Materials laboratories that anneal, degas and sinter small metal parts need a vertical vacuum chamber furnace of their own. It treats the parts in high vacuum, or in argon flowing slowly at room pressure. One person runs it, about one cycle each working day, and loads it by hand while standing on the floor. Two people roll it between rooms. Worn-out heating elements must be replaceable on site with hand tools.

We expect to sell 60 a year. We are a small furnace builder with general sheet-metal, machining, welding and coating facilities. Our regular suppliers cover castings, forgings, mouldings, springs, glass, refractories, technical ceramics, and electrical and vacuum fittings.

| Need | Target or limit |
|---|---|
| Work | 180 mm diameter, 300 mm tall, 8 kg |
| Work temperature | up to 700 °C, even within ±10 °C over its height |
| Heating, cold to 700 °C | 2 hours at most |
| Vacuum, cold, clean and empty | 5 × 10⁻⁶ mbar or better |
| Chamber life | 8,000 hours at temperature |
| Floor space; height | 750 × 750 mm; 1,400 mm |
| Edge over which work is lifted | at most 1,150 mm above the floor |
| Anything lifted in daily use | 15 kg at most |
| Mass, empty | 125 kg at most |
| Supply | single phase, 208 to 240 V, 50 A circuit |
| Customer's chiller | 5 to 15 l/min at 3 bar, 12 mm tube, flow-switch contact |
| Customer's pump and vacuum gauge | DN63 ISO-K and KF25 |
| Gas lines | 6.35 mm tube |
| Data logging | RS-485, nine-pin socket |
| Safety | IEC 61010-1, including stability |
| Cost to make | €9,000 at most |

**Design reasoning**

**Where the vacuum ends**

The first choice is whether the heaters stand inside the vacuum or outside it. Inside, a cold-walled chamber needs elements and shields around the 180 mm work, so a bore of about 300 mm. A plain lid for that, 350 × 25 mm, weighs 0.785 × 0.35² × 0.025 × 7,900 = 19 kg, which is over the 15 kg limit before it carries a fitting, so it would need a counterweight. At 700 °C a steel retort can take the heat itself. So I evacuate only a retort and leave heaters and insulation in air around it, where they neither outgas into the work nor need vacuum feedthroughs.

The retort wall runs hotter than the work, so I design it for 800 °C. The work and its rack need about 200 mm. DN200CF is the standard flange that passes this; the next size down is too narrow. The tube is 216 × 5 mm with a 206 mm bore, and the retort is 600 mm long.

The material is 310 stainless. A nickel alloy would last longer, but the cost limit rules it out. The flanges, the lid and its ports are 304.

Under vacuum the tube sees a hoop stress of 0.101 × 108 / 5 = 2.2 MPa. The flat bottom decides more. Taken as a disc on a simple edge, 14 mm thick, it reaches 1.24 × 0.101 × (103/14)² = 6.8 MPa. At 800 °C, 310 creeps about 1% in 10,000 hours at 10 MPa. An 8 mm bottom would reach 21 MPa. A dished end would be thinner, but it needs a forming tool and gives the rack no flat seat.

**A lid one person can open**

The lid closes on a copper gasket between knife edges. An O-ring would save most of the 24 M8 bolts and a new gasket at each opening. But the retort's flange sits on a hot neck and is not cooled directly, and I cannot promise an elastomer its temperature there. I accept the slower opening. That heat also burns, and bare, flange and neck would lie open to the hand over 1,034 − 968 = 66 mm. So a slotted guard, rolled and welded from 1.2 mm stainless sheet, is screwed to the cap round them. It reaches 8 mm above the flange's face, up to the cooled lid. Its slots are 5 mm wide and the gap round the lid is (261 − 253) / 2 = 4 mm, both too narrow for a 12 mm test finger. How hot the guard and the lid's bolt heads become is to be tested.

The lid itself is cooled by a milled groove, 12 mm wide and 10 mm high under its welded cover. At 700 °C an open hot zone could radiate 50.8 kW/m² × 0.033 m² = 1.7 kW at the lid. Water at 5 l/min would carry that off with a 5 °C rise. To keep most of it in the furnace, a block of three opaque quartz discs, 204 mm across and 158 mm tall, fills the neck. Quartz conducts little and does not sag at this heat, but it breaks if dropped.

The block stands on the rack's rim. Hot, that rim opens from 200.4 to about 203.2 mm inside and nearly loses the 204 mm disc. So the rack's lifting bail stays in during the run with its back level with the rim, and carries the block across the middle.

Argon enters through a 2.5 mm jet sunk in the lid, crosses into a quartz dip tube and reaches the work. It leaves round the block. Nothing hangs below the lid's face, so the lid can be set down flat.

**Letting the retort grow, and the heaters out**

The retort hangs from a 280 mm collar above the cabinet, held by four dogs. Its 534 mm below the collar would grow 534 × 17 × 10⁻⁶ × 780 = 7 mm if all of it reached 800 °C. There are 24 mm free beneath it.

One heating zone cannot correct for a neck that loses more heat than the foot, so I use two, each 175 mm tall with its own controller. Hinged half-shell heaters would open sideways, but they double the leads from four to eight and put two full-height joints through the insulation. I choose closed rings that lift out upward.

Each zone has one 1.8 mm FeCrAl wire, 20.6 m long, wound as 28 upright spirals in open flutes. An alumina tube through each spiral keeps even a broken wire off the retort. The resistance is 1.45 × 20.6 / 2.54 × 1.04 = 12.2 Ω, so a zone gives 4.0 kW at 220 V. At 240 V it draws 19.7 A hot and 240 / 11.76 = 20.4 A cold. Both zones and 0.5 A of controls make at most 41.3 A on the 50 A circuit.

Modules and backup lining make 74 mm of ceramic fibre. With a conductivity of 0.15 W/mK the side wall should lose about 0.5 kW.

**Stacking it in 750 mm**

The electrics need a box about 177 mm high. Beside the hot zone, that box would make 530 + 177 + 120 mm for the fan boxes = 827 mm, which is too wide. Under the hot zone it fits, and the retort's flange comes to 1,034 mm.

A welded frame of 20 mm square tube carries casing and retort. Its head comes off with four M6 screws, which is what lets the heaters out. The shell's walls stand at least 60 mm clear of the casing, and four 80 mm fans in boxes on the cap draw air up through that gap.

At 60 a year no large tooling pays. The cabinet is DC01 sheet, 1.2 and 1.5 mm, laser-cut and bent, so every feature has to lie in a flat blank or a straight bend. Shell lugs set in slots take up bending and coating errors. Fibre parts are machined from formed blanks or board. The lid and retort flange are turned from forgings, and their knife edges are cut after welding. The small terminal blocks are pressed steatite, so all their recesses lie along one axis.

I buy controllers with RS-485, relays, contactor, fans, valves, casters, thermocouples and vacuum clamps. Each zone also has a separate limiter with its own thermocouple, set at 900 °C. The contactor drops out on either limiter, on lost water flow, or on an overheated terminal plate.

**Building it**

The base is wired while open, then takes deck, frame, casing and shell. Coils are welded to their lead rods and cemented into their modules on the bench. Both heaters go in from above, then throat, casing top and frame head. Terminal plate, blocks and thermocouples follow from behind. The cap goes on, the retort is lowered and clamped, the guard is screwed down round its neck, and rack, quartz block, gasket and lid finish it.

**Check against the brief**

- Work: met. The cage is 200.4 mm inside with 350 mm clear under the bail; 300 mm of work lies wholly within the heated length, once the loose shelf is left out.
- 700 °C, ±10 °C and vacuum: to be tested.
- Two hours: to be tested. Hot steel and charge, about 26 kg, need 26 × 0.55 × 680 = 9.7 MJ, or 2.7 kWh. Even 208 V supplies 14 kWh in that time.
- One cycle each working day: not shown. How long the loaded retort takes to cool until it can be opened must be measured before release.
- Chamber life: the bottom's stress allows it, 6.8 MPa against the 10 MPa for 1% creep in 10,000 hours; slow distortion of the tube is to be tested.
- Size: height met, 1,250 mm, or 1,260 mm fully levelled. As drawn it is 650 mm wide and about 652 mm deep with the breaker lever in mid-throw; floor space stays open until the wider caster stance is worked out.
- Loading edge: met, 1,042 mm at the guard's rim, or 1,052 mm fully levelled.
- Daily lifts: met by estimate with the pump off the lid. The lid with fittings is about 11 kg, the loaded rack about 10 kg. A pump that stays on the lid may weigh 4 kg at most, less the relief valve.
- Mass: met as drawn, 101 kg; the first build may reach 111 kg. Whether the wider stance and relief valve keep within the other 14 kg is to be checked.
- Supply: met, at most 41.3 A at 240 V.
- Chiller, pump, gauge, gas and data connections: met, by push-in elbows for 12 mm tube, a socket for the flow switch, DN63 ISO-K, KF25, 6.35 mm compression ends and a nine-pin RS-485 socket. Water pressure loss at 15 l/min is to be tested.
- Heater change: met. A heater is exchanged whole, because its coil is cemented in. No weld is cut, but neck guard, retort, rear cover, cap, frame head, casing top, throat and terminal plate must come off first.
- IEC 61010-1: missed on stability and on argon pressure. With the casters swivelled the worst way and fully levelled, the front pads' outer edge is only 176 mm from the axis, so 991 × 176 / 1,260 = 138 N at the top tips the furnace forward; 20% of its weight is 198 N. I set the front casters back to stand near the frame's front feet, and this is the price. Rolling with blocked front wheels is worse, an estimated 89 N, so it must be pushed low. All four casters must move out until the furnace, on its pads or on blocked wheels and however they are swivelled, tips only over a line that in plan lies at least 0.2 × 1,260 = 252 mm from its centre of gravity, and further out if the change adds height. That centre has yet to be found, whether the casters' swivel still fits 750 mm has to be worked out, and the wider stance adds mass. The remaining clauses are to be tested.
- Cost: not costed, so €9,000 stays open until parts and labour are added up, which must be done before release. 310 instead of nickel alloy, bent sheet and standard fittings serve it.

One more weakness: no relief valve limits the argon pressure. The customer's supply must do that, and the outlet must be opened first. A failed regulator could then burst the hot retort, so the lid needs a vacuum-tight relief valve with no shut-off before it; set pressure and flow have to be worked out.

**Not yet safe from tipping and bursting**

The model below still lacks the wider caster stance and the relief valve. Both hold up its release.

design.py (build123d, millimetres) builds the pieces and their assembly, and ends with product, the parts list, where each made piece names the folder of its shop programs. Its other words: bodies: what moves as one, the first standing still; joins: how the copies of a body hold; joints: a tree, each at 0 in the pose drawn; stops: copies that meet at the end of a range; couples: gears, screws, belts and cables; order: each copy with the way it comes from, and how far; show: about six seconds of the product at work; yearly: how many are made in a year; spec: the ratings, loads, sizes and flows of such a product; drives: what moves each axis; tools: tool points with their payload; harnesses: wires and cables with their ends, holds and runs, cut to length. Part 1 of 5:

FILE: design.py
"""Top-loading two-zone vacuum retort furnace: 800 C, 8 kW, retort 206 x 600 with a DN200CF lid."""

from math import asin, atan2, cos, degrees, hypot, pi, radians, sin, tan

from build123d import *


# ---- Cabinet
HALF = 265  # half the width and depth
FLOOR_Z, NOSE_Z, BASE_TOP, SHELL_TOP = 100, 133, 277, 855
CAP_FOOT, CAP_SHOULDER, CAP_TOP, CAP_BEVEL = 857, 948, 968, 22
NOSE_Y, NOSE_R, SLOPE = -303, 60, 12
LEDGE_Y = NOSE_Y + (BASE_TOP - NOSE_Z) * tan(radians(SLOPE))
BASE_T, SKIN_T, SKIN_R, BRACKET_T = 1.5, 1.2, 2, 2
SEAM = 0.2  # between sheet edges that are welded
SIDE_FLANGE_X, END_FLANGE_Y = 225, 228  # inner edges of the base's top flanges
SHELL_FLANGE, SHELL_RETURN, SHELL_LAP, RELIEF = 18, 35, 20, 1.2
CLEAR = {3: 3.4, 4: 4.5, 5: 5.5, 6: 6.6}
TAP_DRILL, TAP_LEAD = 3.3, 2  # a blind M4 hole is drilled so much deeper than its thread
LOOSE_M4, SLOT_M4 = 5.5, 7  # for screws whose places lie across bends or welds
CLINCH_HOLE = {3: 4.2, 4: 5.4, 6: 8.7}
SHELL_SCREW_YS, SHELL_SCREW_Z = (-212, 200), 265
TAB_W, TAB_L, TAB_T, TAB_HEAD, TAB_TAPER, TAB_PLAY, SPACER_L, SPACER_BORE = 16, 22, 4, 4, 3, 2, 6, 6
TAB_FLOAT = 1.2  # each way: the left tabs hang free in their slots, and take up powder and the bends' errors
TAB_TIP, TAB_BEVEL = 1.4, 15
TAB_X, TAB_Z = HALF - BASE_T - SPACER_L - TAB_T / 2, BASE_TOP + SKIN_T
COVER_W, COVER_H, COVER_Z = 508, 574, (BASE_TOP + SHELL_TOP) / 2  # rear cover
COVER_SCREW_X, COVER_SCREW_ZS = 243, (-255, 0, 255)
COVER_FOLD_L, COVER_FOLD, COVER_RIB_FOOT, COVER_RIB_ZS = 450, 12, 16, (-95, 95)
LUG_Y, LUG_W, LUG_H, LUG_FOOT, CAP_SCREW_Z = 184, 24, 18, 16, 865
LUG_X, LUG_LEAD, LUG_LEAN, LUG_SCREW_X = HALF - SKIN_T, 10, 25, 253.5
VENT_W, VENT_L, VENT_PITCH = 5, 50, 12
GRIP_Y, GRIP_Z, GRIP_W, GRIP_H = 30, 225, 120, 50
GRIP_CUT, GRIP_STUDS = (97, 43), 109
SIDE_OPENING, SIDE_HATCH, SIDE_HATCH_SCREWS = (260, 120), (300, 150), (282, 110)  # on the left

# ---- Fans: 80 x 25, two in each box
FAN_BOX_W, FAN_BOX_H, FAN_BOX_D, FAN_Z = 196, 90, 52, 902
FAN, FAN_T, FAN_PITCH, FAN_HOLES, FAN_BORE = 80, 25, 86, 71.5, 77
GUARD, GUARD_T = 85.5, 8
PILLAR_L, PILLAR_THREAD, CAP_WINDOW = FAN_BOX_D - SKIN_T - FAN_T, 10, (162, 76)

# ---- Control panel, in the plane of the sloping front
WINDOW_W, WINDOW_H, WINDOW_R, WINDOW_DOWN = 468, 113, 10, 71
RIM_T, RIM_H = 2, 10
RIM_GAP, BOSS_D = 1, 10
PANEL_GAP, PANEL_LIP, PANEL_TONGUE, PANEL_END_W, PANEL_HOLD_YS = 0.8, 20, 6, 80, (-28, 28)
PANEL_W, PANEL_H, LOWER_LIP_X, PANEL_NUT_DEEP = WINDOW_W - 2 * PANEL_GAP, WINDOW_H - 2 * PANEL_GAP, 10, 12
PANEL_BOSS_L, KEEPER_T, KEEPER_W, KEEPER_SLOT = HALF - BASE_T - PANEL_W / 2, 4, 8, 1.9
PANEL_SWING, PANEL_SHIFT = 5, 9  # its left end swings out so many degrees, and the tongue is drawn so far from the keepers
CONTROLLERS = [(-172, -6), (-47, -6)]
METER, METER_CUT, METER_DEPTH = 96, 92.4, 80  # 1/4 DIN, IEC 61554
DEVICE_HOLE = 22.5  # IEC 60947-5-1
LAMPS = [(148, 28), (189, 28)]
START, STOP, SELECTOR = (127.5, -28), (168.5, -28), (209.5, -28)
BUTTON_TRAVEL = 4
DATA_PORT, DSUB_CUT, DSUB_SCREWS = (66, -37), (19.6, 11.2), 25  # D-sub 9, IEC 60807-3

# ---- Casters
CASTER_X, CASTER_YS, CASTER_PLATE, CASTER_HOLES, CASTER_PLATE_T = 223, (-158, 225), 73, 58, 4
CASTER_TURN, PAD_AHEAD, PAD_Z, PAD_PITCH, LEVELLING = -56, 6, 21, 1.75, 10
WHEEL_D, WHEEL_W, WHEEL_TRAIL = 50, 24, 46
DOUBLER_T = 6
RIB_T, RIB_AHEAD, RIB_W, RIB_FOOT, RIB_TOE, RIB_HAUNCH, RIB_ARM = 4, 12, 14, 70, 6, 34, 8

# ---- Deck and frame
DECK, DECK_TOP = 488, BASE_TOP + BASE_T
DECK_SCREWS = (240, 472)
DECK_GROMMETS, GROMMET_HOLE = [(x, 211) for x in (-100, 100, 190)], 24
TUBE, TUBE_WALL, TUBE_R, BUSH_D, BUSH_BORE = 20, 1.5, 2, 12, 7
POST_X, POST_Y, POST_VENT, BEARER_X, FRAME_BOLT_X = 215, 184, 3, 150, 235
TOP_PLATE_T, TOP_PLATE_W, NECK_HOLE = 4, 330, 220
WELD_NUT_H, WELD_NUT_PILOT, WELD_NUT_PILOT_H = 6.5, 10.5, 0.9  # M8, DIN 929
BEAM_TOP = CAP_TOP - SKIN_T - TOP_PLATE_T
POST_PAD_T = 6
SILL_L, BEARER_L, BEAM_L, POST_L = DECK, 2 * POST_Y + TUBE, 2 * POST_X + 1.5 * TUBE, round(BEAM_TOP - DECK_TOP - 2 * TUBE - POST_PAD_T, 1)
STAY_D, STAY_X, STAY_L, STAY_R = 6, 100, 630, 12
STAY_ARM = POST_X + TUBE / 4 - STAY_X
STAY_Y = POST_Y + (TUBE + STAY_D) / 2

# ---- Hot zone
CASING_Z, CASING_BORE, CASING_T = DECK_TOP + 2 * TUBE, 399, 0.8
TIE_Y, TIE_L, EAR_W = 155, 600, 24
LINING_D, CAVITY_D, MODULE_D, THROAT_BORE = 398, 250, 310, 222  # hot, the retort is 219 across
HEARTH_H, HEARTH_WELL, ZONE_H, THROAT_H = 110, 20, 175, 100
LINING_LAP = 30  # over hearth and throat: no joint runs straight from the heaters to the casing
LINING_H, LINING_FOOT_H = 2 * ZONE_H, 2 * LINING_LAP
LINING_BORE, PACKING, CASING_NECK, CASING_CLEAR = MODULE_D + 1, 12, 232, 2
PACKING_SEAT = 242  # the rope follows a retort that hangs off centre
HEARTH_Z = CASING_Z + BASE_T
ZONE_ZS = [HEARTH_Z + HEARTH_H + k * ZONE_H for k in range(2)]
THROAT_Z = ZONE_ZS[1] + ZONE_H
CASING_H = HEARTH_H + 2 * ZONE_H + THROAT_H
# A zone's coil is 20.6 m of FeCrAl wire in 28 upright spirals: 12.2 ohms hot, 4 kW at 220 V, 3.4 W/cm2
WIRE_D, SPIRAL_D, SPIRAL_TURNS, SPIRALS, COIL_R, COIL_H = 1.8, 14, 18, 28, 133, 146
SPIRAL_R, COIL_UP = (SPIRAL_D - WIRE_D) / 2, (ZONE_H - COIL_H) / 2
SPIRAL_STEP = 360 / (SPIRALS + 1)  # one place at the back stays empty: the thermocouples pass there, 14 from the nearest wire
COIL_START = 90 - SPIRAL_STEP + degrees(asin(SPIRAL_R / COIL_R / cos(radians(SPIRAL_STEP))))  # the two tails lie evenly about x = 0
FLUTE_D, CEMENT_BED, REBATE_D, REBATE_DEEP, NOTCH = 20, 0.1, 284, 6, 8
MODULE_RING_T = 10
MODULE_H, MODULE_TOP = ZONE_H - 2 * MODULE_RING_T, ZONE_H - MODULE_RING_T
SUPPORT_D, SUPPORT_BORE, SUPPORT_L, SUPPORT_HOLE = 8, 5, 172, 8.2
SPINE_W, SPINE_Y, SPINE_PLAY, CASING_SLOT = 88, 193, 1, 72  # a module's spine, and the slots in which it and its leads slide up
LEAD_D, LEAD_L, LEAD_THREAD, LEAD_Y, LEAD_BORE, LEAD_GRIP = 5, 106, 25, 140, 2, 10
LEAD_X, TAIL_Y = COIL_R * cos(radians(COIL_START)) + SPIRAL_R, LEAD_Y + LEAD_GRIP - 1
ZONE_LEADS = [(side * LEAD_X, COIL_UP + COIL_H) for side in (1, -1)]
SLEEVE_D, SLEEVE_BORE, SLEEVE_L, SLEEVE_HOLE, SLEEVE_PROUD = 10, 6, 66, 10.5, 4
PROBE_D, PROBE_L, PROBE_HOLE, PROBE_SCREWS = 8, 95, 8.5, 38  # the tip stands 13 off the retort, whose foot can swing 10 as it is lowered
PROBE_TIP_D, PROBE_TIP_L, PROBE_TIP_HOLE, PROBE_WAY = 3, 37, 7, 12  # the lining may settle by 2 round a probe
PROBE_UPS = (ZONE_H / 2, 135)  # for the controller, for the limiter
TERMINAL_Y, TERMINAL_W, TERMINAL_Z, TERMINAL_H = 216, 150, 665, 400
CLEAT_X, CLEAT_SCREW_X, CLEAT_SCREW_ZS = 53, 66, (-155, 0, 155)
SLEEVE_Y = TERMINAL_Y + SLEEVE_PROUD - SLEEVE_L
BLOCK_W, BLOCK_H, BLOCK_T, BLOCK_SCREWS, BLOCK_POCKET, BLOCK_SEAT, BLOCK_WELL = 46, 20, 16, 34, 11, 12, 6.5
SPIGOT_D, SPIGOT_L, SPIGOT_HOLE = 17, 4, 17.6
CUTOUT_Z, CUTOUT_D, CUTOUT_SCREWS, CUTOUT_TABS = 645, 16, 24, (-4, 4)
RUN_ON_Z, RUN_ON_D, RUN_ON_SCREWS, RUN_ON_TABS = 840, 22, 32, (-7.5, 0, 7.5)
THERMOSTAT_TAB_UP, THERMOSTAT_TAB = 10.4, (4.8, 0.8)

# ---- Retort; flange, knife edge and gasket to DN200CF, ISO 3669
GASKET_Z, FLANGE_GAP = 1034, 0.2
CF_D, CF_T, CF_CIRCLE, CF_BOLTS, CF_HOLE = 253, 24.5, 231.8, 24, 8.4
CF_RECESS_D, CF_RECESS, KNIFE_D, KNIFE_BELOW, KNIFE_LAND, KNIFE_FLANK = 222.4, 1.2, 217, 0.65, 0.2, 1.5  # a flank of 20 degrees
GASKET_D, GASKET_BORE, GASKET_T, GASKET_SPREAD = 222.2, 206.5, 2, 0.15  # wide bore
LEAK_GROOVE, EDGE, SMALL_EDGE = 2, 0.8, 0.5
FLANGE_Z, LID_Z = GASKET_Z - FLANGE_GAP / 2, GASKET_Z + FLANGE_GAP / 2
LID_TOP = LID_Z + CF_T
BOLT_L, BOLT_WASHERS, BOLT_PITCH, BOLT_TURNS = 40, 3.6, 1.25, 10
RETORT_D, RETORT_BORE, RETORT_H = 216, 206, 600
BOTTOM_T, BOTTOM_HUB, HUB_R, BOTTOM_EDGE = 14, 4, 1.5, 2  # 7 MPa under vacuum; at 800 C, 310 creeps 1% in 10000 h at 10
TUBE_SOCKET, WELD_PLAY, WELD_ROOT, WELD_BEVEL = 12.5, 0.2, 1, 3
WELD_LIP, LIP_GROOVE_W, LIP_GROOVE_DEEP, LIP_RAMP = 3, 2, 2.5, 4.5
RETORT_Z = FLANGE_Z - RETORT_H
RETORT_TUBE_L = RETORT_H - BOTTOM_T - BOTTOM_HUB - CF_T + TUBE_SOCKET
COLLAR_D, COLLAR_T, DOG_CIRCLE_R = 280, 2, 150
DOG_D, DOG_T, DOG_NECK_D, DOG_H = 28, 5, 12, 11
DOG_STEP_X = COLLAR_D / 2 - DOG_CIRCLE_R + 0.5
DOG_HEEL_X, DOG_RELIEF, CAP_DOG_HOLE = 8, 0.5, 12
NECK_GUARD_D, NECK_GUARD_BORE, NECK_GUARD_FOOT_D, NECK_GUARD_TOP = 340, CF_D + 8, 384, GASKET_Z + 8  # outside the dogs, and up past the hot flange to the cooled lid
NECK_GUARD_H = NECK_GUARD_TOP - CAP_TOP - 2 * SKIN_T
NECK_GUARD_SLOTS, NECK_GUARD_SLOT_L, NECK_GUARD_SCREWS = 48, 26, (354, 96)  # the screws' nuts lie beside the top plate

# ---- Rack and quartz block
RACK_D, RACK_H, CAGE_T, LOAD_H = 202, 364, 0.8, 350  # without its loose shelf it takes a load of 200 x 350
CAGE_BORE, CAGE_HOOP, CAGE_WINDOWS, CAGE_WINDOW_ARC, CAGE_WINDOW_R = RACK_D - 2 * CAGE_T, 24, 6, 46, 10
CAGE_WINDOW_H = (RACK_H - 3 * CAGE_HOOP) / 2
CAGE_WINDOW_ZS = (CAGE_HOOP, 2 * CAGE_HOOP + CAGE_WINDOW_H)
SHELF_D, SHELF_T, SHELF_HOLE, SHELF_HOLE_RINGS = 196, 2, 20, ((30, 6), (66, 12))
RACK_RODS, RACK_ROD_D, RACK_ROD_R, RACK_ROD_L = 6, 6, 92, LOAD_H / 2
RACK_Z = RETORT_Z + BOTTOM_T
LOAD_Z = RACK_Z + SHELF_T
BAIL_T, BAIL_UP, BAIL_EYE, BAIL_EYE_BORE = 5, SHELF_T + LOAD_H + 1, 26, 14
BAIL_H = RACK_H - BAIL_UP  # its back is level with the cage's rim
BAIL_NECK, BAIL_NOTCH, BAIL_LIP, BAIL_PLAY = 3, 3, 1, 0.3
BAIL_L = RACK_D + 2 * (BAIL_PLAY + BAIL_LIP)
BAIL_NOTCH_X = (BAIL_L - BAIL_NOTCH) / 2 - BAIL_LIP
BAYONET_W, BAYONET_SILL, BAYONET_LIFT, BAYONET_SHIFT = BAIL_T + 2 * BAIL_PLAY, 1, 3.5, 9
QUARTZ_D, QUARTZ_H, QUARTZ_T, QUARTZ_ROD_D, QUARTZ_ROD_R = 204, 158, 4, 10, 70
QUARTZ_Z = RACK_Z + RACK_H
LOOP_D, LOOP_R, LOOP_LEG, EYE_HOLE = 8, 20, 16, 34
DIP_D, DIP_BORE, DIP_L = 24, 20, 216  # its mouth stays 6 under the flange's face
DIP_HOLE = DIP_D + WELD_PLAY

# ---- On the lid
PUMP_X, PUMP_FACE_Z = 68, 1116.5
ISO_D, ISO_T, ISO_BORE, ISO_TUBE = 95, 12, 70, 76  # DN63 ISO-K, ISO 1609
CLAW_GROOVE, CLAW_GROOVE_DEEP, RING_GROOVE_W, RING_GROOVE_DEEP = (41, 45), 1.5, 3, 1.5
CLAW_R, CLAW_FIRST, CLAW_D, CLAW_HOOK = 53.5, 25, 18, 7.5
SEAL_GAP = 3.9  # set by the centring rings
KF_AT, KF_FACE_Z, KF_TURN = (2, -62), 1103.5, 34
KF_D, KF_RIM, KF_ANGLE, KF_RECESS_D, KF_RECESS, KF_TUBE, KF_BORE = 40, 3, 15, 26.2, 2.5, 28, 24  # KF25, ISO 2861
KF_HINGE, KF_BOLT = -31, 33
STUB_SEAT, ISO_SOCKET = 21, 7  # each seat leaves a lip that is welded to its tube on the vacuum side
STUB_Z = LID_TOP - STUB_SEAT
PUMP_STUB_L = PUMP_FACE_Z - ISO_T + ISO_SOCKET - STUB_Z
GAS_Z, GAS_D, GAS_BORE = 1147, 12, 6  # the wall bears a hand on the outlet valve
RISER_L = GAS_Z - STUB_Z
OUTLET_RISER, INLET_RISER = (-16, 0), (0, 55)
JET_D, JET_BORE, JET_T = 8, 2.5, 2  # 5 litres of gas a minute lose 5 mbar in it
OUTLET_X, INLET_X, VALVE_SOCKET = -145, -73, 46
OUTLET_ARM_L = OUTLET_RISER[0] - OUTLET_X - VALVE_SOCKET + 8
INLET_ARM_L = INLET_RISER[0] - INLET_X - VALVE_SOCKET + 18
HANDLE_UP, HANDLE_D, HANDLE_L, NEEDLE_PITCH, NEEDLE_TURNS = 58, 10, 50, 1, 6
HANDLE_SCREW = (7, 4)  # the head on the outlet's handle
BONNET_THREAD = (12, 28 + NEEDLE_PITCH * NEEDLE_TURNS)  # above the seat
GAUGE_X, GAUGE_Z, GAUGE_D, GAUGE_T, GAUGE_SEAT = -113, 1215, 66, 30, 23
G14_D, G14_PITCH = 13.16, 1.337  # G1/4, ISO 228
GAUGE_PORT, GAUGE_STEM, GAUGE_WASHER = 13, 13, (9.5, 5.2, 1.5)  # the stem seals on a washer at the port's floor, EN 837-1
GAUGE_PORT_Z = GAS_Z + GAUGE_SEAT - GAUGE_PORT
GAUGE_TIP = GAUGE_PORT_Z + GAUGE_WASHER[2] - GAUGE_Z
WATER_R, WATER_DETOUR_R, WATER_TURN_R, WATER_ENDS = 88, 54, 14, (234, 194)
WATER_W, WATER_DEEP, WATER_LEDGE, WATER_COVER_T, WATER_END_D = 12, 13, 2, 3, 22
SOCKET_D, SOCKET_H, SOCKET_SPIGOT, SOCKET_BORE, SOCKET_THREAD = 20, 20, 14, 11.8, 14
ELBOW_HEX, ELBOW_UP, ELBOW_D, ELBOW_L = 10.5, 34.5, 21, 31
ELBOW_SEAL, ELBOW_GROOVE_D, ELBOW_GROOVE = (14, 1.5), 17.2, 1.2

# ---- Electrics in the base
PLATE_X, PLATE_W, PLATE_FLANGE, PLATE_SCREWS, PLATE_NUT_DEEP = -135, 270, 24, 220, 14  # it stands behind the side hatch
RAIL_W, RAIL_H = 35, 7.5  # IEC 60715
RAIL_L, RAIL_SCREWS = 250, 236
CONTACTOR_X, LIMITER_XS, FUSE_PITCH, TERMINAL_PITCH = -72, (68, 96), 18, 8  # along the rail, toward the front
TERMINAL_XS = [-20 + TERMINAL_PITCH * k for k in range(8)]
END_CLAMP_XS = (TERMINAL_XS[0] - TERMINAL_PITCH, TERMINAL_XS[-1] + TERMINAL_PITCH)
# A relay loses 24 W at 20 A; its sink has 0.11 m2, about 1.4 K/W, and stays under 70 C
SINK_XS, SINK_Y, SINK_W, SINK_D, SINK_H = (60, 146), 180, 80, 56, 140
SINK_BACK, SINK_FIN, SINK_FINS, SINK_SCREW_YS, SINK_THREAD = 8, 2.5, 3, (-10, -46), 10  # so many fins on each side of the middle rib
SINK_PITCH, SINK_VENT = (SINK_W - SINK_BACK) / 2 / SINK_FINS, (46, 7)
RELAY_UP, RELAY_SCREWS = 90, 47.6
TIE_MOUNT, TIE_MOUNT_H = 19, 5
PLATE_TIES = {"upper 1": (-110, 70), "upper 2": (-55, 70), "sensors": (122, 70), "lower 1": (-34, -70), "lower 2": (50, -70), "lower 3": (122, -70)}
FLOOR_TIES = {  # place and heading
    "control 1": (-85, -135, 0), "control 2": (15, -135, 0), "zones 1": (10, 205, 0), "zones 2": (105, 205, 0),
    "power 1": (-168, 180, 60), "power 2": (-100, 240, 0), "power 3": (-10, 240, 0), "power 4": (75, 240, 0),
    "signal 1": (-70, 0, 0), "signal 2": (35, 0, 0), "signal 3": (140, 0, 0), "signal 4": (215, 70, 90), "signal 5": (215, 155, 90)}
BACK_TIES = {"mains": (-140, 250), "fans 1": (-75, 225), "fans 2": (45, 261)}
CAP_TIE_XS, CAP_TIE_Y, CAP_TIE_Z = (-195, -65, 65, 195), 150, 922
PANEL_TIE, PANEL_BOND_X = (90, 25), 50
EARTH_AT, BASE_BONDS = (-20, 170), [(-70, 150), (70, -100)]
CASING_BOND, SHELL_BOND, CAP_BOND, FRAME_BOND, COVER_BOND = (-30, 480), (-243, 700), (-150, 895), (-70, 150), (-180, 400)
FANS_BOND, FAN_BOX_BOND = (170, 885), (0, 14)
HATCH_X, REAR_Z, HATCH_OPENING, HATCH, HATCH_SCREWS = 115, 189, (180, 120), (220, 150), (202, 110)
CHILLER_SOCKET, CHILLER_SOCKET_D = (238, 215), 16  # in the left side
INLET_X0, INLET_W, INLET_H, INLET_D, INLET_LIP = -130, 250, 166, 71.5, 18
INLET_SCREWS, INLET_COVER_SCREWS = (130, 120), (230, 110)
INLET_RAIL_L, INLET_RAIL_SCREWS, INLET_RAIL_X = 176, 166, 7
BREAKER_X, BREAKER_W, BREAKER_NOSE, INLET_EARTH_X, INLET_GROMMET = -52, 36, 45, 79, (102, -58)
FUSE_XS = [BREAKER_X + FUSE_PITCH * (k + 1.5) for k in range(6)]  # two for each zone, two for the controls
GLAND_D, GLAND_OUT, CORD_D = 32, 34, 21  # M32 x 1.5; H07RN-F 3G10

ON_FLOOR = (Align.CENTER, Align.CENTER, Align.MIN)
CUT = Mode.SUBTRACT
X, Y, Z = Vector(1, 0, 0), Vector(0, 1, 0), Vector(0, 0, 1)
FRONT = Plane((0, LEDGE_Y - WINDOW_DOWN * sin(radians(SLOPE)), BASE_TOP - WINDOW_DOWN * cos(radians(SLOPE))),
              x_dir=X, z_dir=(0, -cos(radians(SLOPE)), sin(radians(SLOPE))))
PANEL = FRONT.offset(-BASE_T - RIM_H)
SWITCHGEAR = Plane((PLATE_X, GRIP_Y, REAR_Z), x_dir=-Y, z_dir=-X)


# ---------------------------------------------------------------- Features that many pieces share

def corners(size, at=(0, 0)):
    """The four places of a rectangular hole pattern."""
    return [(at[0] + i * size[0] / 2, at[1] + j * size[1] / 2) for i in (-1, 1) for j in (-1, 1)]


def polar(radius, angle):
    return radius * cos(radians(angle)), radius * sin(radians(angle))


def sheet_section(plane, points, t, r, blends=()):
    """Section of a bent sheet: the metal lies left of the line through the points; r is the inside radius, but for the blends (point, radius)."""
    line = [Vector(p) for p in points]
    ways = [(b - a).normalized() for a, b in zip(line, line[1:])]
    pairs = list(zip([ways[0], *ways], [*ways, ways[-1]]))
    other = [p + Z.cross(a + b) * (t / (1 + a.dot(b))) for p, (a, b) in zip(line, pairs)]
    with BuildSketch(plane) as section:
        Polygon(*line, *reversed(other), align=None)
        for point, p, q, (a, b) in list(zip(points, line, other, pairs))[1:-1]:
            inner, outer = (q, p) if a.cross(b).Z > 0 else (p, q)
            radius = dict(blends).get(point, r)
            fillet(section.vertices().sort_by_distance(inner)[0], radius)
            fillet(section.vertices().sort_by_distance(outer)[0], radius + t)
    return section.sketch


def half_section(*points):
    """Half section (radius, height) of a round piece."""
    with BuildSketch(Plane.XZ) as section:
        Polygon(*points, align=None)
    return section.sketch


def ring(outside, bore, plane=Plane.XY):
    with BuildSketch(plane) as section:
        Circle(outside / 2)
        Circle(bore / 2, mode=CUT)
    return section.sketch


def holes(plane, places, d, depth):
    """Holes that reach depth to both sides of the plane."""
    with BuildSketch(plane) as pattern:
        with Locations(*places):
            Circle(d / 2)
    extrude(pattern.sketch, depth, both=True, mode=CUT)


def tab_slots(plane, play, depth):
    """Slots for the shell's tabs, in a flange at +x"""
    with BuildSketch(plane) as slots:
        with Locations(*[(TAB_X, y) for y in SHELL_SCREW_YS]):
            Rectangle(TAB_T + play, TAB_W + play)
    extrude(slots.sketch, depth, both=True, mode=CUT)


def boss(d, start, way, length, mode=Mode.ADD):
    with Locations(Plane(start, z_dir=way)):
        Cylinder(d / 2, length, align=ON_FLOOR, mode=mode)


def blind_m4(start, way, depth):
    boss(4, start, way, depth, CUT)
    boss(TAP_DRILL, start, way, depth + TAP_LEAD, CUT)


def block(xs, ys, zs, mode=Mode.ADD):
    """A box between limits; one number stands for a width about the middle."""
    spans = [sorted(s) if isinstance(s, tuple) else (-s / 2, s / 2) for s in (xs, ys, zs)]
    with Locations(tuple((a + b) / 2 for a, b in spans)):
        Box(*(b - a for a, b in spans), mode=mode)


def hexagon(flats, start, way, length):
    """A hexagon with its corners turned off at both ends."""
    tip = flats / 2 / cos(pi / 6) + 0.05
    drop = (tip - flats / 2) * 0.7
    with BuildPart() as nut:
        with BuildSketch():
            RegularPolygon(flats / 2, 6, major_radius=False)
        extrude(amount=length)
        revolve(half_section((0, 0), (flats * 0.48, 0), (tip, drop), (tip, length - drop), (flats * 0.48, length), (0, length)), Axis.Z, mode=Mode.INTERSECT)
    add(Plane(start, z_dir=way) * nut.part)


def make_bar(d, length):
    with BuildPart() as bar:
        Cylinder(d / 2, length, align=ON_FLOOR)
    return bar.part


def make_ring(outside, bore, length):
    with BuildPart() as tube:
        extrude(ring(outside, bore), length)
    return tube.part


# ---------------------------------------------------------------- Base (z = 0 on its underside)

BASE_H = BASE_TOP - FLOOR_Z
BASE_OUTLINE = [(LEDGE_Y, BASE_H), (NOSE_Y, NOSE_Z - FLOOR_Z), (NOSE_Y, 0), (HALF, 0), (HALF, BASE_H)]
CASTERS = [(side * CASTER_X, y) for side in (1, -1) for y in CASTER_YS]
INLET_RAIL_PLACES = [(INLET_RAIL_X + k * INLET_RAIL_SCREWS / 2, 0) for k in (-1, 1)]
SIDE_FLANGE_YS = (LEDGE_Y + 2.5 * BASE_T, HALF - 3 * BASE_T)
PLATE_PLACES = [(PLATE_X + PLATE_NUT_DEEP, GRIP_Y + k * PLATE_SCREWS / 2) for k in (-1, 1)]
PANEL_NUTS = [PANEL.from_local_coords((-PANEL_W / 2, y, -PANEL_NUT_DEEP)) for y in PANEL_HOLD_YS]
SINK_PLACES = [(x, SINK_Y + y) for x in SINK_XS for y in SINK_SCREW_YS]
FIN_XS = [side * ((SINK_W - SINK_FIN) / 2 - k * SINK_PITCH) for side in (-1, 1) for k in range(SINK_FINS)]
FLUE_XS = [side * ((SINK_W - SINK_FIN) / 2 - (k + 0.5) * SINK_PITCH) for side in (-1, 1) for k in range(SINK_FINS)]


def make_base_tub():
    """Sloping front, floor and back in one sheet."""
    back, rear_z = Plane.XZ.offset(-HALF), REAR_Z - FLOOR_Z
    with BuildPart() as tub:
        section = [(-END_FLANGE_Y, BASE_H), *BASE_OUTLINE, (END_FLANGE_Y, BASE_H)]
        extrude(sheet_section(Plane.YZ, section, BASE_T, BASE_T, [(BASE_OUTLINE[1], NOSE_R)]), HALF - BASE_T, both=True)
        for side in (-1, 1):  # room for the sides' flanges
            block((side * (SIDE_FLANGE_X - SEAM), side * HALF), (SIDE_FLANGE_YS[0] - SEAM, SIDE_FLANGE_YS[1] + SEAM), (BASE_H - BASE_T, BASE_H), CUT)
        with BuildSketch(Plane(FRONT.origin - Z * FLOOR_Z, x_dir=X, z_dir=FRONT.z_dir)):
            RectangleRounded(WINDOW_W, WINDOW_H, WINDOW_R)
        extrude(amount=2 * BASE_T, both=True, mode=CUT)
        with BuildSketch():  # room air enters between the heat sinks' fins
            with Locations(*[(x + flue, SINK_Y - (SINK_BACK + SINK_D) / 2) for x in SINK_XS for flue in FLUE_XS]):
                SlotOverall(*SINK_VENT, rotation=90)
        extrude(amount=BASE_T, mode=CUT)
        holes(Plane.XY, [p for at in CASTERS for p in corners((CASTER_HOLES, CASTER_HOLES), at)], CLEAR[6], BASE_T)
        holes(Plane.XY, PLATE_PLACES + SINK_PLACES, CLEAR[4], BASE_T)
        holes(Plane.XY, [EARTH_AT], 6, BASE_T)
        holes(Plane.XY, BASE_BONDS, 4, BASE_T)
        holes(Plane.XY.offset(BASE_H), corners(DECK_SCREWS), CLINCH_HOLE[4], BASE_T)
        with BuildSketch(back):  # service opening
            with Locations((HATCH_X, rear_z)):
                RectangleRounded(*HATCH_OPENING, 6)
        extrude(amount=BASE_T, mode=CUT)
        holes(back, corners(HATCH_SCREWS, (HATCH_X, rear_z)) + corners(INLET_SCREWS, (INLET_X0, rear_z)), CLINCH_HOLE[4], BASE_T)
        holes(back, [(INLET_X0 + INLET_GROMMET[0], rear_z - INLET_GROMMET[1])], GROMMET_HOLE + 8, BASE_T)
        holes(back, [(INLET_X0 + x, rear_z) for x, _ in INLET_RAIL_PLACES], BOSS_D, BASE_T)  # room for the inlet box's nuts
    return tub.part


def grip_holes(at):
    """The cut-out for a grip's pan, and its two studs."""
    with BuildSketch() as pattern:
        with Locations(at):
            RectangleRounded(*GRIP_CUT, 2)
            with GridLocations(GRIP_STUDS, 0, 2, 1):
                Circle(CLEAR[4] / 2)
    return pattern.sketch


def make_base_side_right():
    bend_z = BASE_H - 2 * BASE_T
    with BuildPart() as side:
        with BuildSketch(Plane.YZ.offset(HALF - BASE_T)) as wall:
            Polygon(*BASE_OUTLINE, align=None)
            fillet(wall.vertices().sort_by_distance(BASE_OUTLINE[1])[0], NOSE_R + BASE_T)
            fillet(wall.vertices().group_by(Axis.Y)[0], 2 * BASE_T)
            split(bisect_by=Plane.XZ.offset(-bend_z))
            add(grip_holes((GRIP_Y, GRIP_Z - FLOOR_Z)), mode=CUT)
            with Locations(*[(y, SHELL_SCREW_Z - FLOOR_Z) for y in SHELL_SCREW_YS]):
                Circle(LOOSE_M4 / 2, mode=CUT)
        extrude(amount=BASE_T)
        flange = sheet_section(Plane.XZ.offset(-SIDE_FLANGE_YS[1]), [(HALF, bend_z - BASE_T), (HALF, BASE_H), (SIDE_FLANGE_X, BASE_H)], BASE_T, BASE_T)
        extrude(flange, SIDE_FLANGE_YS[1] - SIDE_FLANGE_YS[0], dir=-Y)
        tab_slots(Plane.XY.offset(BASE_H), TAB_PLAY, BASE_T)
        holes(Plane.XY.offset(BASE_H), [(FRAME_BOLT_X, -POST_Y), (FRAME_BOLT_X, POST_Y)], CLINCH_HOLE[6], BASE_T)
    return side.part


def make_base_side_left():
    """Contactor, limiters and terminals face its opening"""
    wall, middle = Plane.YZ.offset(-HALF), (GRIP_Y, REAR_Z - FLOOR_Z)
    with BuildPart() as side:
        mirror(make_base_side_right(), Plane.YZ)
        with BuildSketch(wall):
            with Locations(middle):
                RectangleRounded(*SIDE_OPENING, 6)
        extrude(amount=BASE_T, mode=CUT)
        holes(wall, corners(SIDE_HATCH_SCREWS, middle), CLINCH_HOLE[4], BASE_T)
        holes(wall, [(at.Y, at.Z - FLOOR_Z) for at in PANEL_NUTS], LOOSE_M4, BASE_T)
        holes(wall, [(CHILLER_SOCKET[0], CHILLER_SOCKET[1] - FLOOR_Z)], CHILLER_SOCKET_D + 0.5, BASE_T)
    return side.part


def make_side_hatch():
    """It carries the left grip"""
    with BuildPart() as hatch:
        with BuildSketch():
            RectangleRounded(*SIDE_HATCH, 4)
            add(grip_holes((0, GRIP_Z - REAR_Z)), mode=CUT)
            with GridLocations(*SIDE_HATCH_SCREWS, 2, 2):
                Circle(CLEAR[4] / 2, mode=CUT)
        extrude(amount=BASE_T)
    return hatch.part


def make_window_rim():
    """Flat bar bent round the window; its ends meet at the top."""
    with BuildPart() as rim:
        with BuildSketch():
            RectangleRounded(WINDOW_W + 2 * RIM_T, WINDOW_H + 2 * RIM_T, WINDOW_R + RIM_T)
            RectangleRounded(WINDOW_W, WINDOW_H, WINDOW_R, mode=CUT)
            with Locations((0, WINDOW_H / 2)):
                Rectangle(RIM_GAP, 4 * RIM_T, mode=CUT)
        extrude(amount=RIM_H)
    return rim.part


def make_panel_boss():
    """Bridges the way from the left side to the panel's end"""
    return make_ring(BOSS_D, SPACER_BORE, PANEL_BOSS_L)


def make_panel_keeper():
    """Holds the panel's tongue against the rim, and is relieved for its swing; x = 0 at the window's edge, z = 0 on the panel's face"""
    stem = 2 * PANEL_TONGUE
    relief, back = KEEPER_SLOT + stem * tan(radians(PANEL_SWING)), KEEPER_SLOT + KEEPER_W
    with BuildPart() as keeper:
        with BuildSketch(Plane.XZ):
            Polygon((RIM_T, RIM_H), (RIM_T, RIM_H / 2), (stem, RIM_H / 2), (stem, -relief), (0, -KEEPER_SLOT), (-RIM_T, -KEEPER_SLOT), (-RIM_T, -back),
                    (stem + KEEPER_W, -back), (stem + KEEPER_W, RIM_H), align=None)
        extrude(amount=KEEPER_T / 2, both=True)
    return keeper.part


def make_side_spacer():
    """Bridges the way from the side's wall to a tab of the shell"""
    return make_ring(BOSS_D, SPACER_BORE, SPACER_L)


def make_caster_doubler():  # tapped M6
    with BuildPart() as doubler:
        with BuildSketch():
            RectangleRounded(CASTER_PLATE, CASTER_PLATE, 4)
        extrude(amount=DOUBLER_T)
        with GridLocations(CASTER_HOLES, CASTER_HOLES, 2, 2):
            Hole(6 / 2)
    return doubler.part


def make_base_rib():
    """Leads the frame's load from the side's top flange down to a caster; x = 0 on the side, z = 0 on the doubler"""
    top, arm, relief = BASE_H - 2 * BASE_T - DOUBLER_T, SIDE_FLANGE_X + BASE_T - HALF, 2 * BASE_T
    with BuildPart() as rib:
        with BuildSketch(Plane.XZ) as outline:
            Polygon((0, 0), (0, top - relief), (-relief, top), (arm, top), (arm, top - RIB_ARM), (-RIB_W, top - RIB_ARM),
                    (-RIB_W, RIB_HAUNCH), (-RIB_FOOT, RIB_TOE), (-RIB_FOOT, 0), align=None)
            fillet(outline.vertices().filter_by_position(Axis.X, -RIB_W - 1, -RIB_W + 1), RIB_T / 2)
        extrude(amount=RIB_T / 2, both=True)
    return rib.part


def panel_lip(edge, start, end):
    """A lip along the panel's edge at +y, from x = start to end."""
    with BuildPart() as lip:
        extrude(sheet_section(Plane.YZ.offset(start), [(edge, -PANEL_LIP), (edge, 0), (edge - 3 * BASE_T, 0)], BASE_T, BASE_T), end - start, dir=X)
    return lip.part


def make_control_panel():
    """z = 0 on its face. Two screws in the base's left side free it: it swings about its tongue and comes out through the window with its wires on"""
    straight = WINDOW_W / 2 - WINDOW_R - PANEL_LIP
    lips = [(0, PANEL_H / 2, -straight, straight), (180, PANEL_H / 2, -straight, -LOWER_LIP_X), (90, PANEL_W / 2, -PANEL_END_W / 2, PANEL_END_W / 2)]
    with BuildPart() as panel:
        with BuildSketch():
            RectangleRounded(PANEL_W, PANEL_H, WINDOW_R - PANEL_GAP)
            with Locations((WINDOW_W / 2, 0)):
                Rectangle(2 * PANEL_TONGUE, PANEL_END_W)
            for turn, edge, start, end in lips:  # room for the bends, with a relief at each end
                with Locations(Rot(0, 0, turn) * Pos((start + end) / 2, edge)):
                    Rectangle(end - start + 2 * BASE_T, 5 * BASE_T, mode=CUT)
        extrude(amount=-BASE_T)
        for turn, *lip in lips:
            add(panel_lip(*lip), rotation=(0, 0, turn))
        with BuildSketch():
            with Locations(*CONTROLLERS):
                Rectangle(METER_CUT, METER_CUT)
            with Locations(*LAMPS, START, STOP, SELECTOR):
                Circle(DEVICE_HOLE / 2)
            with Locations(DATA_PORT):
                RectangleRounded(*DSUB_CUT, 2)
                with GridLocations(DSUB_SCREWS, 0, 2, 1):
                    Circle(3.1 / 2)
        extrude(amount=-BASE_T, mode=CUT)
        holes(Plane.YZ.offset(-PANEL_W / 2), [(y, -PANEL_NUT_DEEP) for y in PANEL_HOLD_YS], CLINCH_HOLE[4], BASE_T)
        holes(Plane.XZ.offset(-PANEL_H / 2), [(PANEL_BOND_X, -PANEL_NUT_DEEP)], 4, BASE_T)
    return panel.part


def make_hatch():
    with BuildPart() as hatch:
        with BuildSketch():
            RectangleRounded(*HATCH, 4)
            with GridLocations(VENT_PITCH, VENT_L + 8, 14, 2):
                SlotOverall(VENT_L, VENT_W, rotation=90, mode=CUT)
            with GridLocations(*HATCH_SCREWS, 2, 2):
                Circle(CLEAR[4] / 2, mode=CUT)
        extrude(amount=SKIN_T)
    return hatch.part


def make_inlet_box():  # z = 0 on the base's back; holds breaker, fuses and cord gland
    side, lip = INLET_W / 2, INLET_W / 2 - INLET_LIP
    with BuildPart() as box:
        section = [(-lip, INLET_D), (-side, INLET_D), (-side, 0), (side, 0), (side, INLET_D), (lip, INLET_D)]
        extrude(sheet_section(Plane.XZ, section, BASE_T, BASE_T), INLET_H / 2 - 2 * BASE_T, both=True)
        holes(Plane.XY, corners(INLET_SCREWS), CLEAR[4], BASE_T)
        holes(Plane.XY, INLET_RAIL_PLACES, CLINCH_HOLE[4], BASE_T)
        holes(Plane.XY, [INLET_GROMMET], GROMMET_HOLE, BASE_T)
        holes(Plane.XY.offset(INLET_D), corners(INLET_COVER_SCREWS), CLINCH_HOLE[4], BASE_T)
        holes(Plane.YZ.offset(-side), [(0, GLAND_OUT)], GLAND_D + 0.5, BASE_T)
    return box.part


def make_inlet_cover():
    edge, skirt, fuses = INLET_H / 2, 0.5 - INLET_D, len(FUSE_XS) * FUSE_PITCH
    with BuildPart() as lid:
        extrude(sheet_section(Plane.YZ, [(edge, skirt), (edge, BASE_T), (-edge, BASE_T), (-edge, skirt)], BASE_T, BASE_T), INLET_W / 2, both=True)
        with BuildSketch():
            with Locations((BREAKER_X + fuses / 2, 0)):
                Rectangle(BREAKER_W + fuses + 1, BREAKER_NOSE + 1)
            with GridLocations(*INLET_COVER_SCREWS, 2, 2):
                Circle(LOOSE_M4 / 2)
        extrude(amount=BASE_T, mode=CUT)
    return lid.part


RAIL_PLACES = [(k * RAIL_SCREWS / 2, 0) for k in (-1, 1)]


def make_mounting_plate():
    """A channel that stands between floor and deck; z = 0 under the rail"""
    top, foot = BASE_TOP - REAR_Z, FLOOR_Z + BASE_T - REAR_Z
    with BuildPart() as plate:
        extrude(sheet_section(Plane.YZ, [(top, -PLATE_FLANGE), (top, 0), (foot, 0), (foot, -PLATE_FLANGE)], BRACKET_T, BRACKET_T), PLATE_W / 2, both=True)
        holes(Plane.XY, RAIL_PLACES, CLINCH_HOLE[4], BRACKET_T)
        holes(Plane.XZ, [(k * PLATE_SCREWS / 2, -PLATE_NUT_DEEP) for k in (-1, 1)], CLINCH_HOLE[4], BASE_H)
    return plate.part


def make_heat_sink():
    """An aluminium profile that stands on end over the floor's slots, with the relay on its back at y = 0; tapped M4"""
    behind = (Align.CENTER, Align.MAX)
    with BuildPart() as sink:
        with BuildSketch():
            Rectangle(SINK_W, SINK_BACK, align=behind)
            Rectangle(SINK_BACK, SINK_D, align=behind)
            with Locations(*[(x, 0) for x in FIN_XS]):
                Rectangle(SINK_FIN, SINK_D, align=behind)
        extrude(amount=SINK_H)
        for k in (-1, 1):
            blind_m4((0, 0, RELAY_UP + k * RELAY_SCREWS / 2), -Y, SINK_THREAD)
        for y in SINK_SCREW_YS:
            blind_m4((0, y, 0), Z, SINK_THREAD)
    return sink.part


def make_deck():
    with BuildPart() as deck:
        with BuildSketch():
            RectangleRounded(DECK, DECK, 6)
            with GridLocations(2 * (BEARER_X + 42), VENT_PITCH, 2, 22):
                SlotOverall(VENT_L, VENT_W, mode=CUT)
            with GridLocations(*DECK_SCREWS, 2, 2):
                SlotOverall(SLOT_M4, CLEAR[4], rotation=90, mode=CUT)
            with GridLocations(2 * FRAME_BOLT_X, 2 * POST_Y, 2, 2):
                Circle((BUSH_BORE + 1) / 2, mode=CUT)
            with Locations(*DECK_GROMMETS):
                Circle(GROMMET_HOLE / 2, mode=CUT)
            with Locations(*PLATE_PLACES):
                Circle(LOOSE_M4 / 2, mode=CUT)
        extrude(amount=BASE_T)
    return deck.part


# ---------------------------------------------------------------- Frame

def make_frame_tube(length, bolts=0):
    """Square tube along x, with holes for two bushes that far apart."""
    with BuildPart() as tube:
        with BuildSketch(Plane.YZ):
            RectangleRounded(TUBE, TUBE, TUBE_R)
            RectangleRounded(TUBE - 2 * TUBE_WALL, TUBE - 2 * TUBE_WALL, TUBE_R - TUBE_WALL, mode=CUT)
        extrude(amount=length / 2, both=True)
        if bolts:
            with GridLocations(bolts, 0, 2, 1):
                Hole((BUSH_D + WELD_PLAY) / 2)
    return tube.part


def make_frame_bush():
    """Keeps a bolt from crushing the tube."""
    return make_ring(BUSH_D, BUSH_BORE, TUBE)


def make_sill():
    return make_frame_tube(SILL_L, 2 * FRAME_BOLT_X)


def make_bearer():
    return make_frame_tube(BEARER_L, 2 * TIE_Y)


def make_post():
    """Both ends are welded shut, so it has a vent."""
    with BuildPart() as post:
        add(make_frame_tube(POST_L))
        Hole(POST_VENT / 2)
    return post.part


def make_post_pad():
    """Closes a post's top and takes the screw of a beam; tapped M6."""
    with BuildPart() as pad:
        with BuildSketch():
            RectangleRounded(TUBE, TUBE, TUBE_R)
        extrude(amount=POST_PAD_T)
        Hole(6 / 2)
    return pad.part


def make_beam():
    """The two beams and the top plate are one weldment, which comes off the posts to let the heaters out."""
    return make_frame_tube(BEAM_L, 2 * POST_X)


def make_cable_stay():
    """From the rear sill up and across to the post at +x; the way between the two stays open for the heaters' leads."""
    with BuildPart() as stay:
        with BuildLine(Plane.XZ) as path:
            FilletPolyline((0, 0), (0, STAY_L), (STAY_ARM, STAY_L), radius=STAY_R)
        with BuildSketch():
            Circle(STAY_D / 2)
        sweep(path=path.line)
    return stay.part


def make_top_plate():
    """Carries the retort's collar through the cap; the dogs' nuts are welded under it."""
    with BuildPart() as plate:
        with BuildSketch() as outline:
            Rectangle(TOP_PLATE_W, 2 * POST_Y + TUBE / 2)
            chamfer(outline.vertices(), 80)
            Circle(NECK_HOLE / 2, mode=CUT)
        extrude(amount=TOP_PLATE_T)
        with PolarLocations(DOG_CIRCLE_R, 4):
            Hole((WELD_NUT_PILOT + WELD_PLAY) / 2)
        with Locations(FRAME_BOND):
            Hole(4 / 2)
    return plate.part


# ---------------------------------------------------------------- Shell (z = 0 at half its height) and cap

SHELL_H = SHELL_TOP - BASE_TOP
SKIN_BEND = SKIN_R + SKIN_T
FLANGE_END = HALF - SKIN_BEND - RELIEF
COVER_SCREWS = [(side * COVER_SCREW_X, z) for side in (-1, 1) for z in COVER_SCREW_ZS]


def shell_wall(plan):
    """The upright sheet; its corners stop short of the flanges"""
    extrude(sheet_section(Plane.XY, plan, SKIN_T, SKIN_R), SHELL_H / 2 - SKIN_BEND, both=True)


def shell_flanges(start, end):
    """The mitred top and bottom flanges of the wall at +x, from y = start to end."""
    top, tip = SHELL_H / 2, HALF - SHELL_FLANGE
    with BuildPart() as flanges:
        extrude(sheet_section(Plane.XZ.offset(-end), [(HALF, top - 2 * SKIN_BEND), (HALF, top), (tip, top)], SKIN_T, SKIN_R), end - start, dir=-Y)
        with BuildSketch():
            Polygon((2 * SEAM, 0), (HALF + 2 * SEAM, -HALF), (HALF + 2 * SEAM, HALF), align=None)
        extrude(amount=top, mode=Mode.INTERSECT)
        mirror(about=Plane.XY)
    return flanges.part


def lug_slots():
    """Slots across the top flange at +x, in which the lugs are set to the cap as it is bent and coated"""
    with BuildSketch(Plane.XY.offset(SHELL_H / 2)) as slots:
        with Locations((LUG_SCREW_X, -LUG_Y), (LUG_SCREW_X, LUG_Y)):
            SlotOverall(SLOT_M4, CLEAR[4])
    extrude(slots.sketch, -SKIN_T, mode=CUT)


def make_shell_front():
    """Front and right side in one sheet."""
    plan = [(-HALF, SHELL_LAP - HALF), (-HALF, -HALF), (HALF, -HALF), (HALF, HALF), (HALF - SHELL_RETURN, HALF)]
    with BuildPart() as shell:
        shell_wall(plan)
        for turn in (0, -90):
            add(shell_flanges(-FLANGE_END, FLANGE_END), rotation=(0, 0, turn))
        tab_slots(Plane.XY.offset(-SHELL_H / 2), SEAM, SKIN_T)
        lug_slots()
        holes(Plane.XZ.offset(-HALF), [(COVER_SCREW_X, z) for z in COVER_SCREW_ZS], CLINCH_HOLE[4], SKIN_T)
    return shell.part


def make_shell_side():
    """The left side, butt-welded to the front and ground flush"""
    start = SHELL_LAP - HALF
    with BuildPart() as shell:
        shell_wall([(HALF, start), (HALF, HALF), (HALF - SHELL_RETURN, HALF)])
        add(shell_flanges(start, FLANGE_END))
        tab_slots(Plane.XY.offset(-SHELL_H / 2), 2 * TAB_FLOAT, SKIN_T)
        lug_slots()
        holes(Plane.XZ.offset(-HALF), [(COVER_SCREW_X, z) for z in COVER_SCREW_ZS], CLINCH_HOLE[4], SKIN_T)
        mirror(about=Plane.YZ, mode=Mode.REPLACE)
        holes(Plane.XZ.offset(-HALF), [(SHELL_BOND[0], SHELL_BOND[1] - COVER_Z)], 4, SKIN_T)
    return shell.part


def make_tab_blank():
    with BuildPart() as blank:
        with BuildSketch() as outline:
            Rectangle(TAB_W, TAB_L, align=(Align.CENTER, Align.MAX))
            chamfer(outline.vertices().group_by(Axis.Y)[0], TAB_TAPER)
            Rectangle(TAB_W + 2 * TAB_HEAD, TAB_HEAD, align=(Align.CENTER, Align.MIN))
            with Locations((0, SHELL_SCREW_Z - TAB_Z)):
                Circle(4 / 2, mode=CUT)
        extrude(amount=TAB_T / 2, both=True)
    return blank.part

def make_shell_tab():
    """Hangs by its shoulders, at y = 0, in the shell's foot; its tip is tapered on all four sides and finds its slot in the base; tapped M4"""
    lead = (TAB_T - TAB_TIP) / 2 / tan(radians(TAB_BEVEL))
    with BuildPart() as tab:
        add(make_tab_blank())
        with BuildSketch(Plane.YZ):
            Polygon((-TAB_L, TAB_TIP / 2), (lead - TAB_L, TAB_T / 2), (-TAB_L, TAB_T / 2), align=None)
            mirror(about=Plane.XZ)
        extrude(amount=TAB_W, both=True, mode=CUT)
    return tab.part


def make_rear_cover():
    """z = 0 on the shell's back; its upper and lower edges are folded in"""
    edge = COVER_H / 2
    with BuildPart() as cover:
        with BuildSketch():
            RectangleRounded(COVER_W, COVER_H - 2 * (SKIN_BEND + RELIEF), 4)
        extrude(amount=SKIN_T)
        extrude(sheet_section(Plane.YZ, [(edge, -COVER_FOLD), (edge, SKIN_T), (-edge, SKIN_T), (-edge, -COVER_FOLD)], SKIN_T, SKIN_R), COVER_FOLD_L / 2, both=True)
        with BuildSketch():
            with Locations((0, 70 - edge)):
                with GridLocations(VENT_PITCH, 0, 30, 1):
                    SlotOverall(VENT_L, VENT_W, rotation=90)
            with Locations(*COVER_SCREWS):
                Circle(CLEAR[4] / 2)
            with Locations((-COVER_BOND[0], COVER_BOND[1] - COVER_Z)):
                Circle(4 / 2)
        extrude(amount=SKIN_T, mode=CUT)
    return cover.part


def make_cover_rib():
    """An angle that keeps the rear cover from being pushed in toward the heater terminals"""
    foot = COVER_RIB_FOOT / 2
    with BuildPart() as rib:
        extrude(sheet_section(Plane.YZ, [(-foot, 0), (foot, 0), (foot, COVER_FOLD)], SKIN_T, SKIN_R), COVER_FOLD_L / 2, both=True)
    return rib.part


def make_cap_lug():
    """Screwed to a slot in the shell's top; its tip leans in and leads the cap on"""
    inward, up = polar(LUG_LEAD, 90 + LUG_LEAN)
    with BuildPart() as lug:
        extrude(sheet_section(Plane.XZ, [(-LUG_FOOT, 0), (0, 0), (0, LUG_H), (inward, LUG_H + up)], BRACKET_T, BRACKET_T), LUG_W / 2, both=True)
        holes(Plane.YZ, [(0, CAP_SCREW_Z - SHELL_TOP)], CLINCH_HOLE[4], BRACKET_T)
        holes(Plane.XY, [(LUG_SCREW_X - LUG_X, 0)], CLEAR[4], BRACKET_T)
    return lug.part


CAP_ANGLE = atan2(CAP_TOP - CAP_SHOULDER, CAP_BEVEL)
CAP_FLAT = HALF - CAP_BEVEL - SKIN_BEND * tan(CAP_ANGLE / 2)  # where the top's bends begin


def cap_wing():
    """Bevel and skirt at +x, mitred to meet their neighbours at the inner edge."""
    section = [(HALF, CAP_FOOT - CAP_TOP), (HALF, CAP_SHOULDER - CAP_TOP), (HALF - CAP_BEVEL, 0), (CAP_FLAT - SEAM, 0)]
    crease = HALF - CAP_BEVEL - SKIN_T * tan(CAP_ANGLE / 2)
    down = Vector(cos(CAP_ANGLE), 0, -sin(CAP_ANGLE))
    with BuildPart() as wing:
        extrude(sheet_section(Plane.XZ, section, SKIN_T, SKIN_R), HALF - SKIN_T - 2 * SEAM, both=True)
        for side in (-1, 1):
            split(bisect_by=Plane((crease, side * (crease - 2 * SEAM), -SKIN_T), z_dir=down * cos(CAP_ANGLE) - Y * side))
            with Locations(Plane((crease, side * (CAP_FLAT - RELIEF), -SKIN_T), x_dir=down, z_dir=Y * side)):  # corner relief
                Box(2 * RELIEF + SKIN_R, 4 * SKIN_T, CAP_BEVEL, align=ON_FLOOR, mode=CUT)
    return wing.part


def make_cap():
    """z = 0 on its top. The corners are welded and ground."""
    with BuildPart() as cap:
        with BuildSketch():
            Rectangle(2 * CAP_FLAT, 2 * (CAP_FLAT - RELIEF))
            Rectangle(2 * (CAP_FLAT - RELIEF), 2 * CAP_FLAT)
            Circle(NECK_HOLE / 2, mode=CUT)
            with PolarLocations(DOG_CIRCLE_R, 4):
                Circle(CAP_DOG_HOLE / 2, mode=CUT)
            with Locations(*corners(NECK_GUARD_SCREWS)):
                Circle(CLINCH_HOLE[4] / 2, mode=CUT)
        extrude(amount=-SKIN_T)
        wing = cap_wing()
        with PolarLocations(0, 4):
            add(wing)
        with BuildSketch(Plane.YZ):
            with Locations((0, FAN_Z - CAP_TOP)):
                SlotOverall(*CAP_WINDOW)
            with Locations((-LUG_Y, CAP_SCREW_Z - CAP_TOP), (LUG_Y, CAP_SCREW_Z - CAP_TOP)):
                SlotOverall(SLOT_M4, CLEAR[4], rotation=90)
        extrude(amount=HALF, both=True, mode=CUT)
        holes(Plane.XZ.offset(-HALF), [(x, z - CAP_TOP) for x, z in (CAP_BOND, FANS_BOND)], 4, SKIN_T)
    return cap.part


FANS = [(-FAN_PITCH / 2, 0), (FAN_PITCH / 2, 0)]
FAN_NUTS, FAN_PILLARS = (corners((FAN_PITCH + k * FAN_HOLES, FAN_HOLES)) for k in (-1, 1))
FAN_SCREWS = FAN_NUTS + FAN_PILLARS
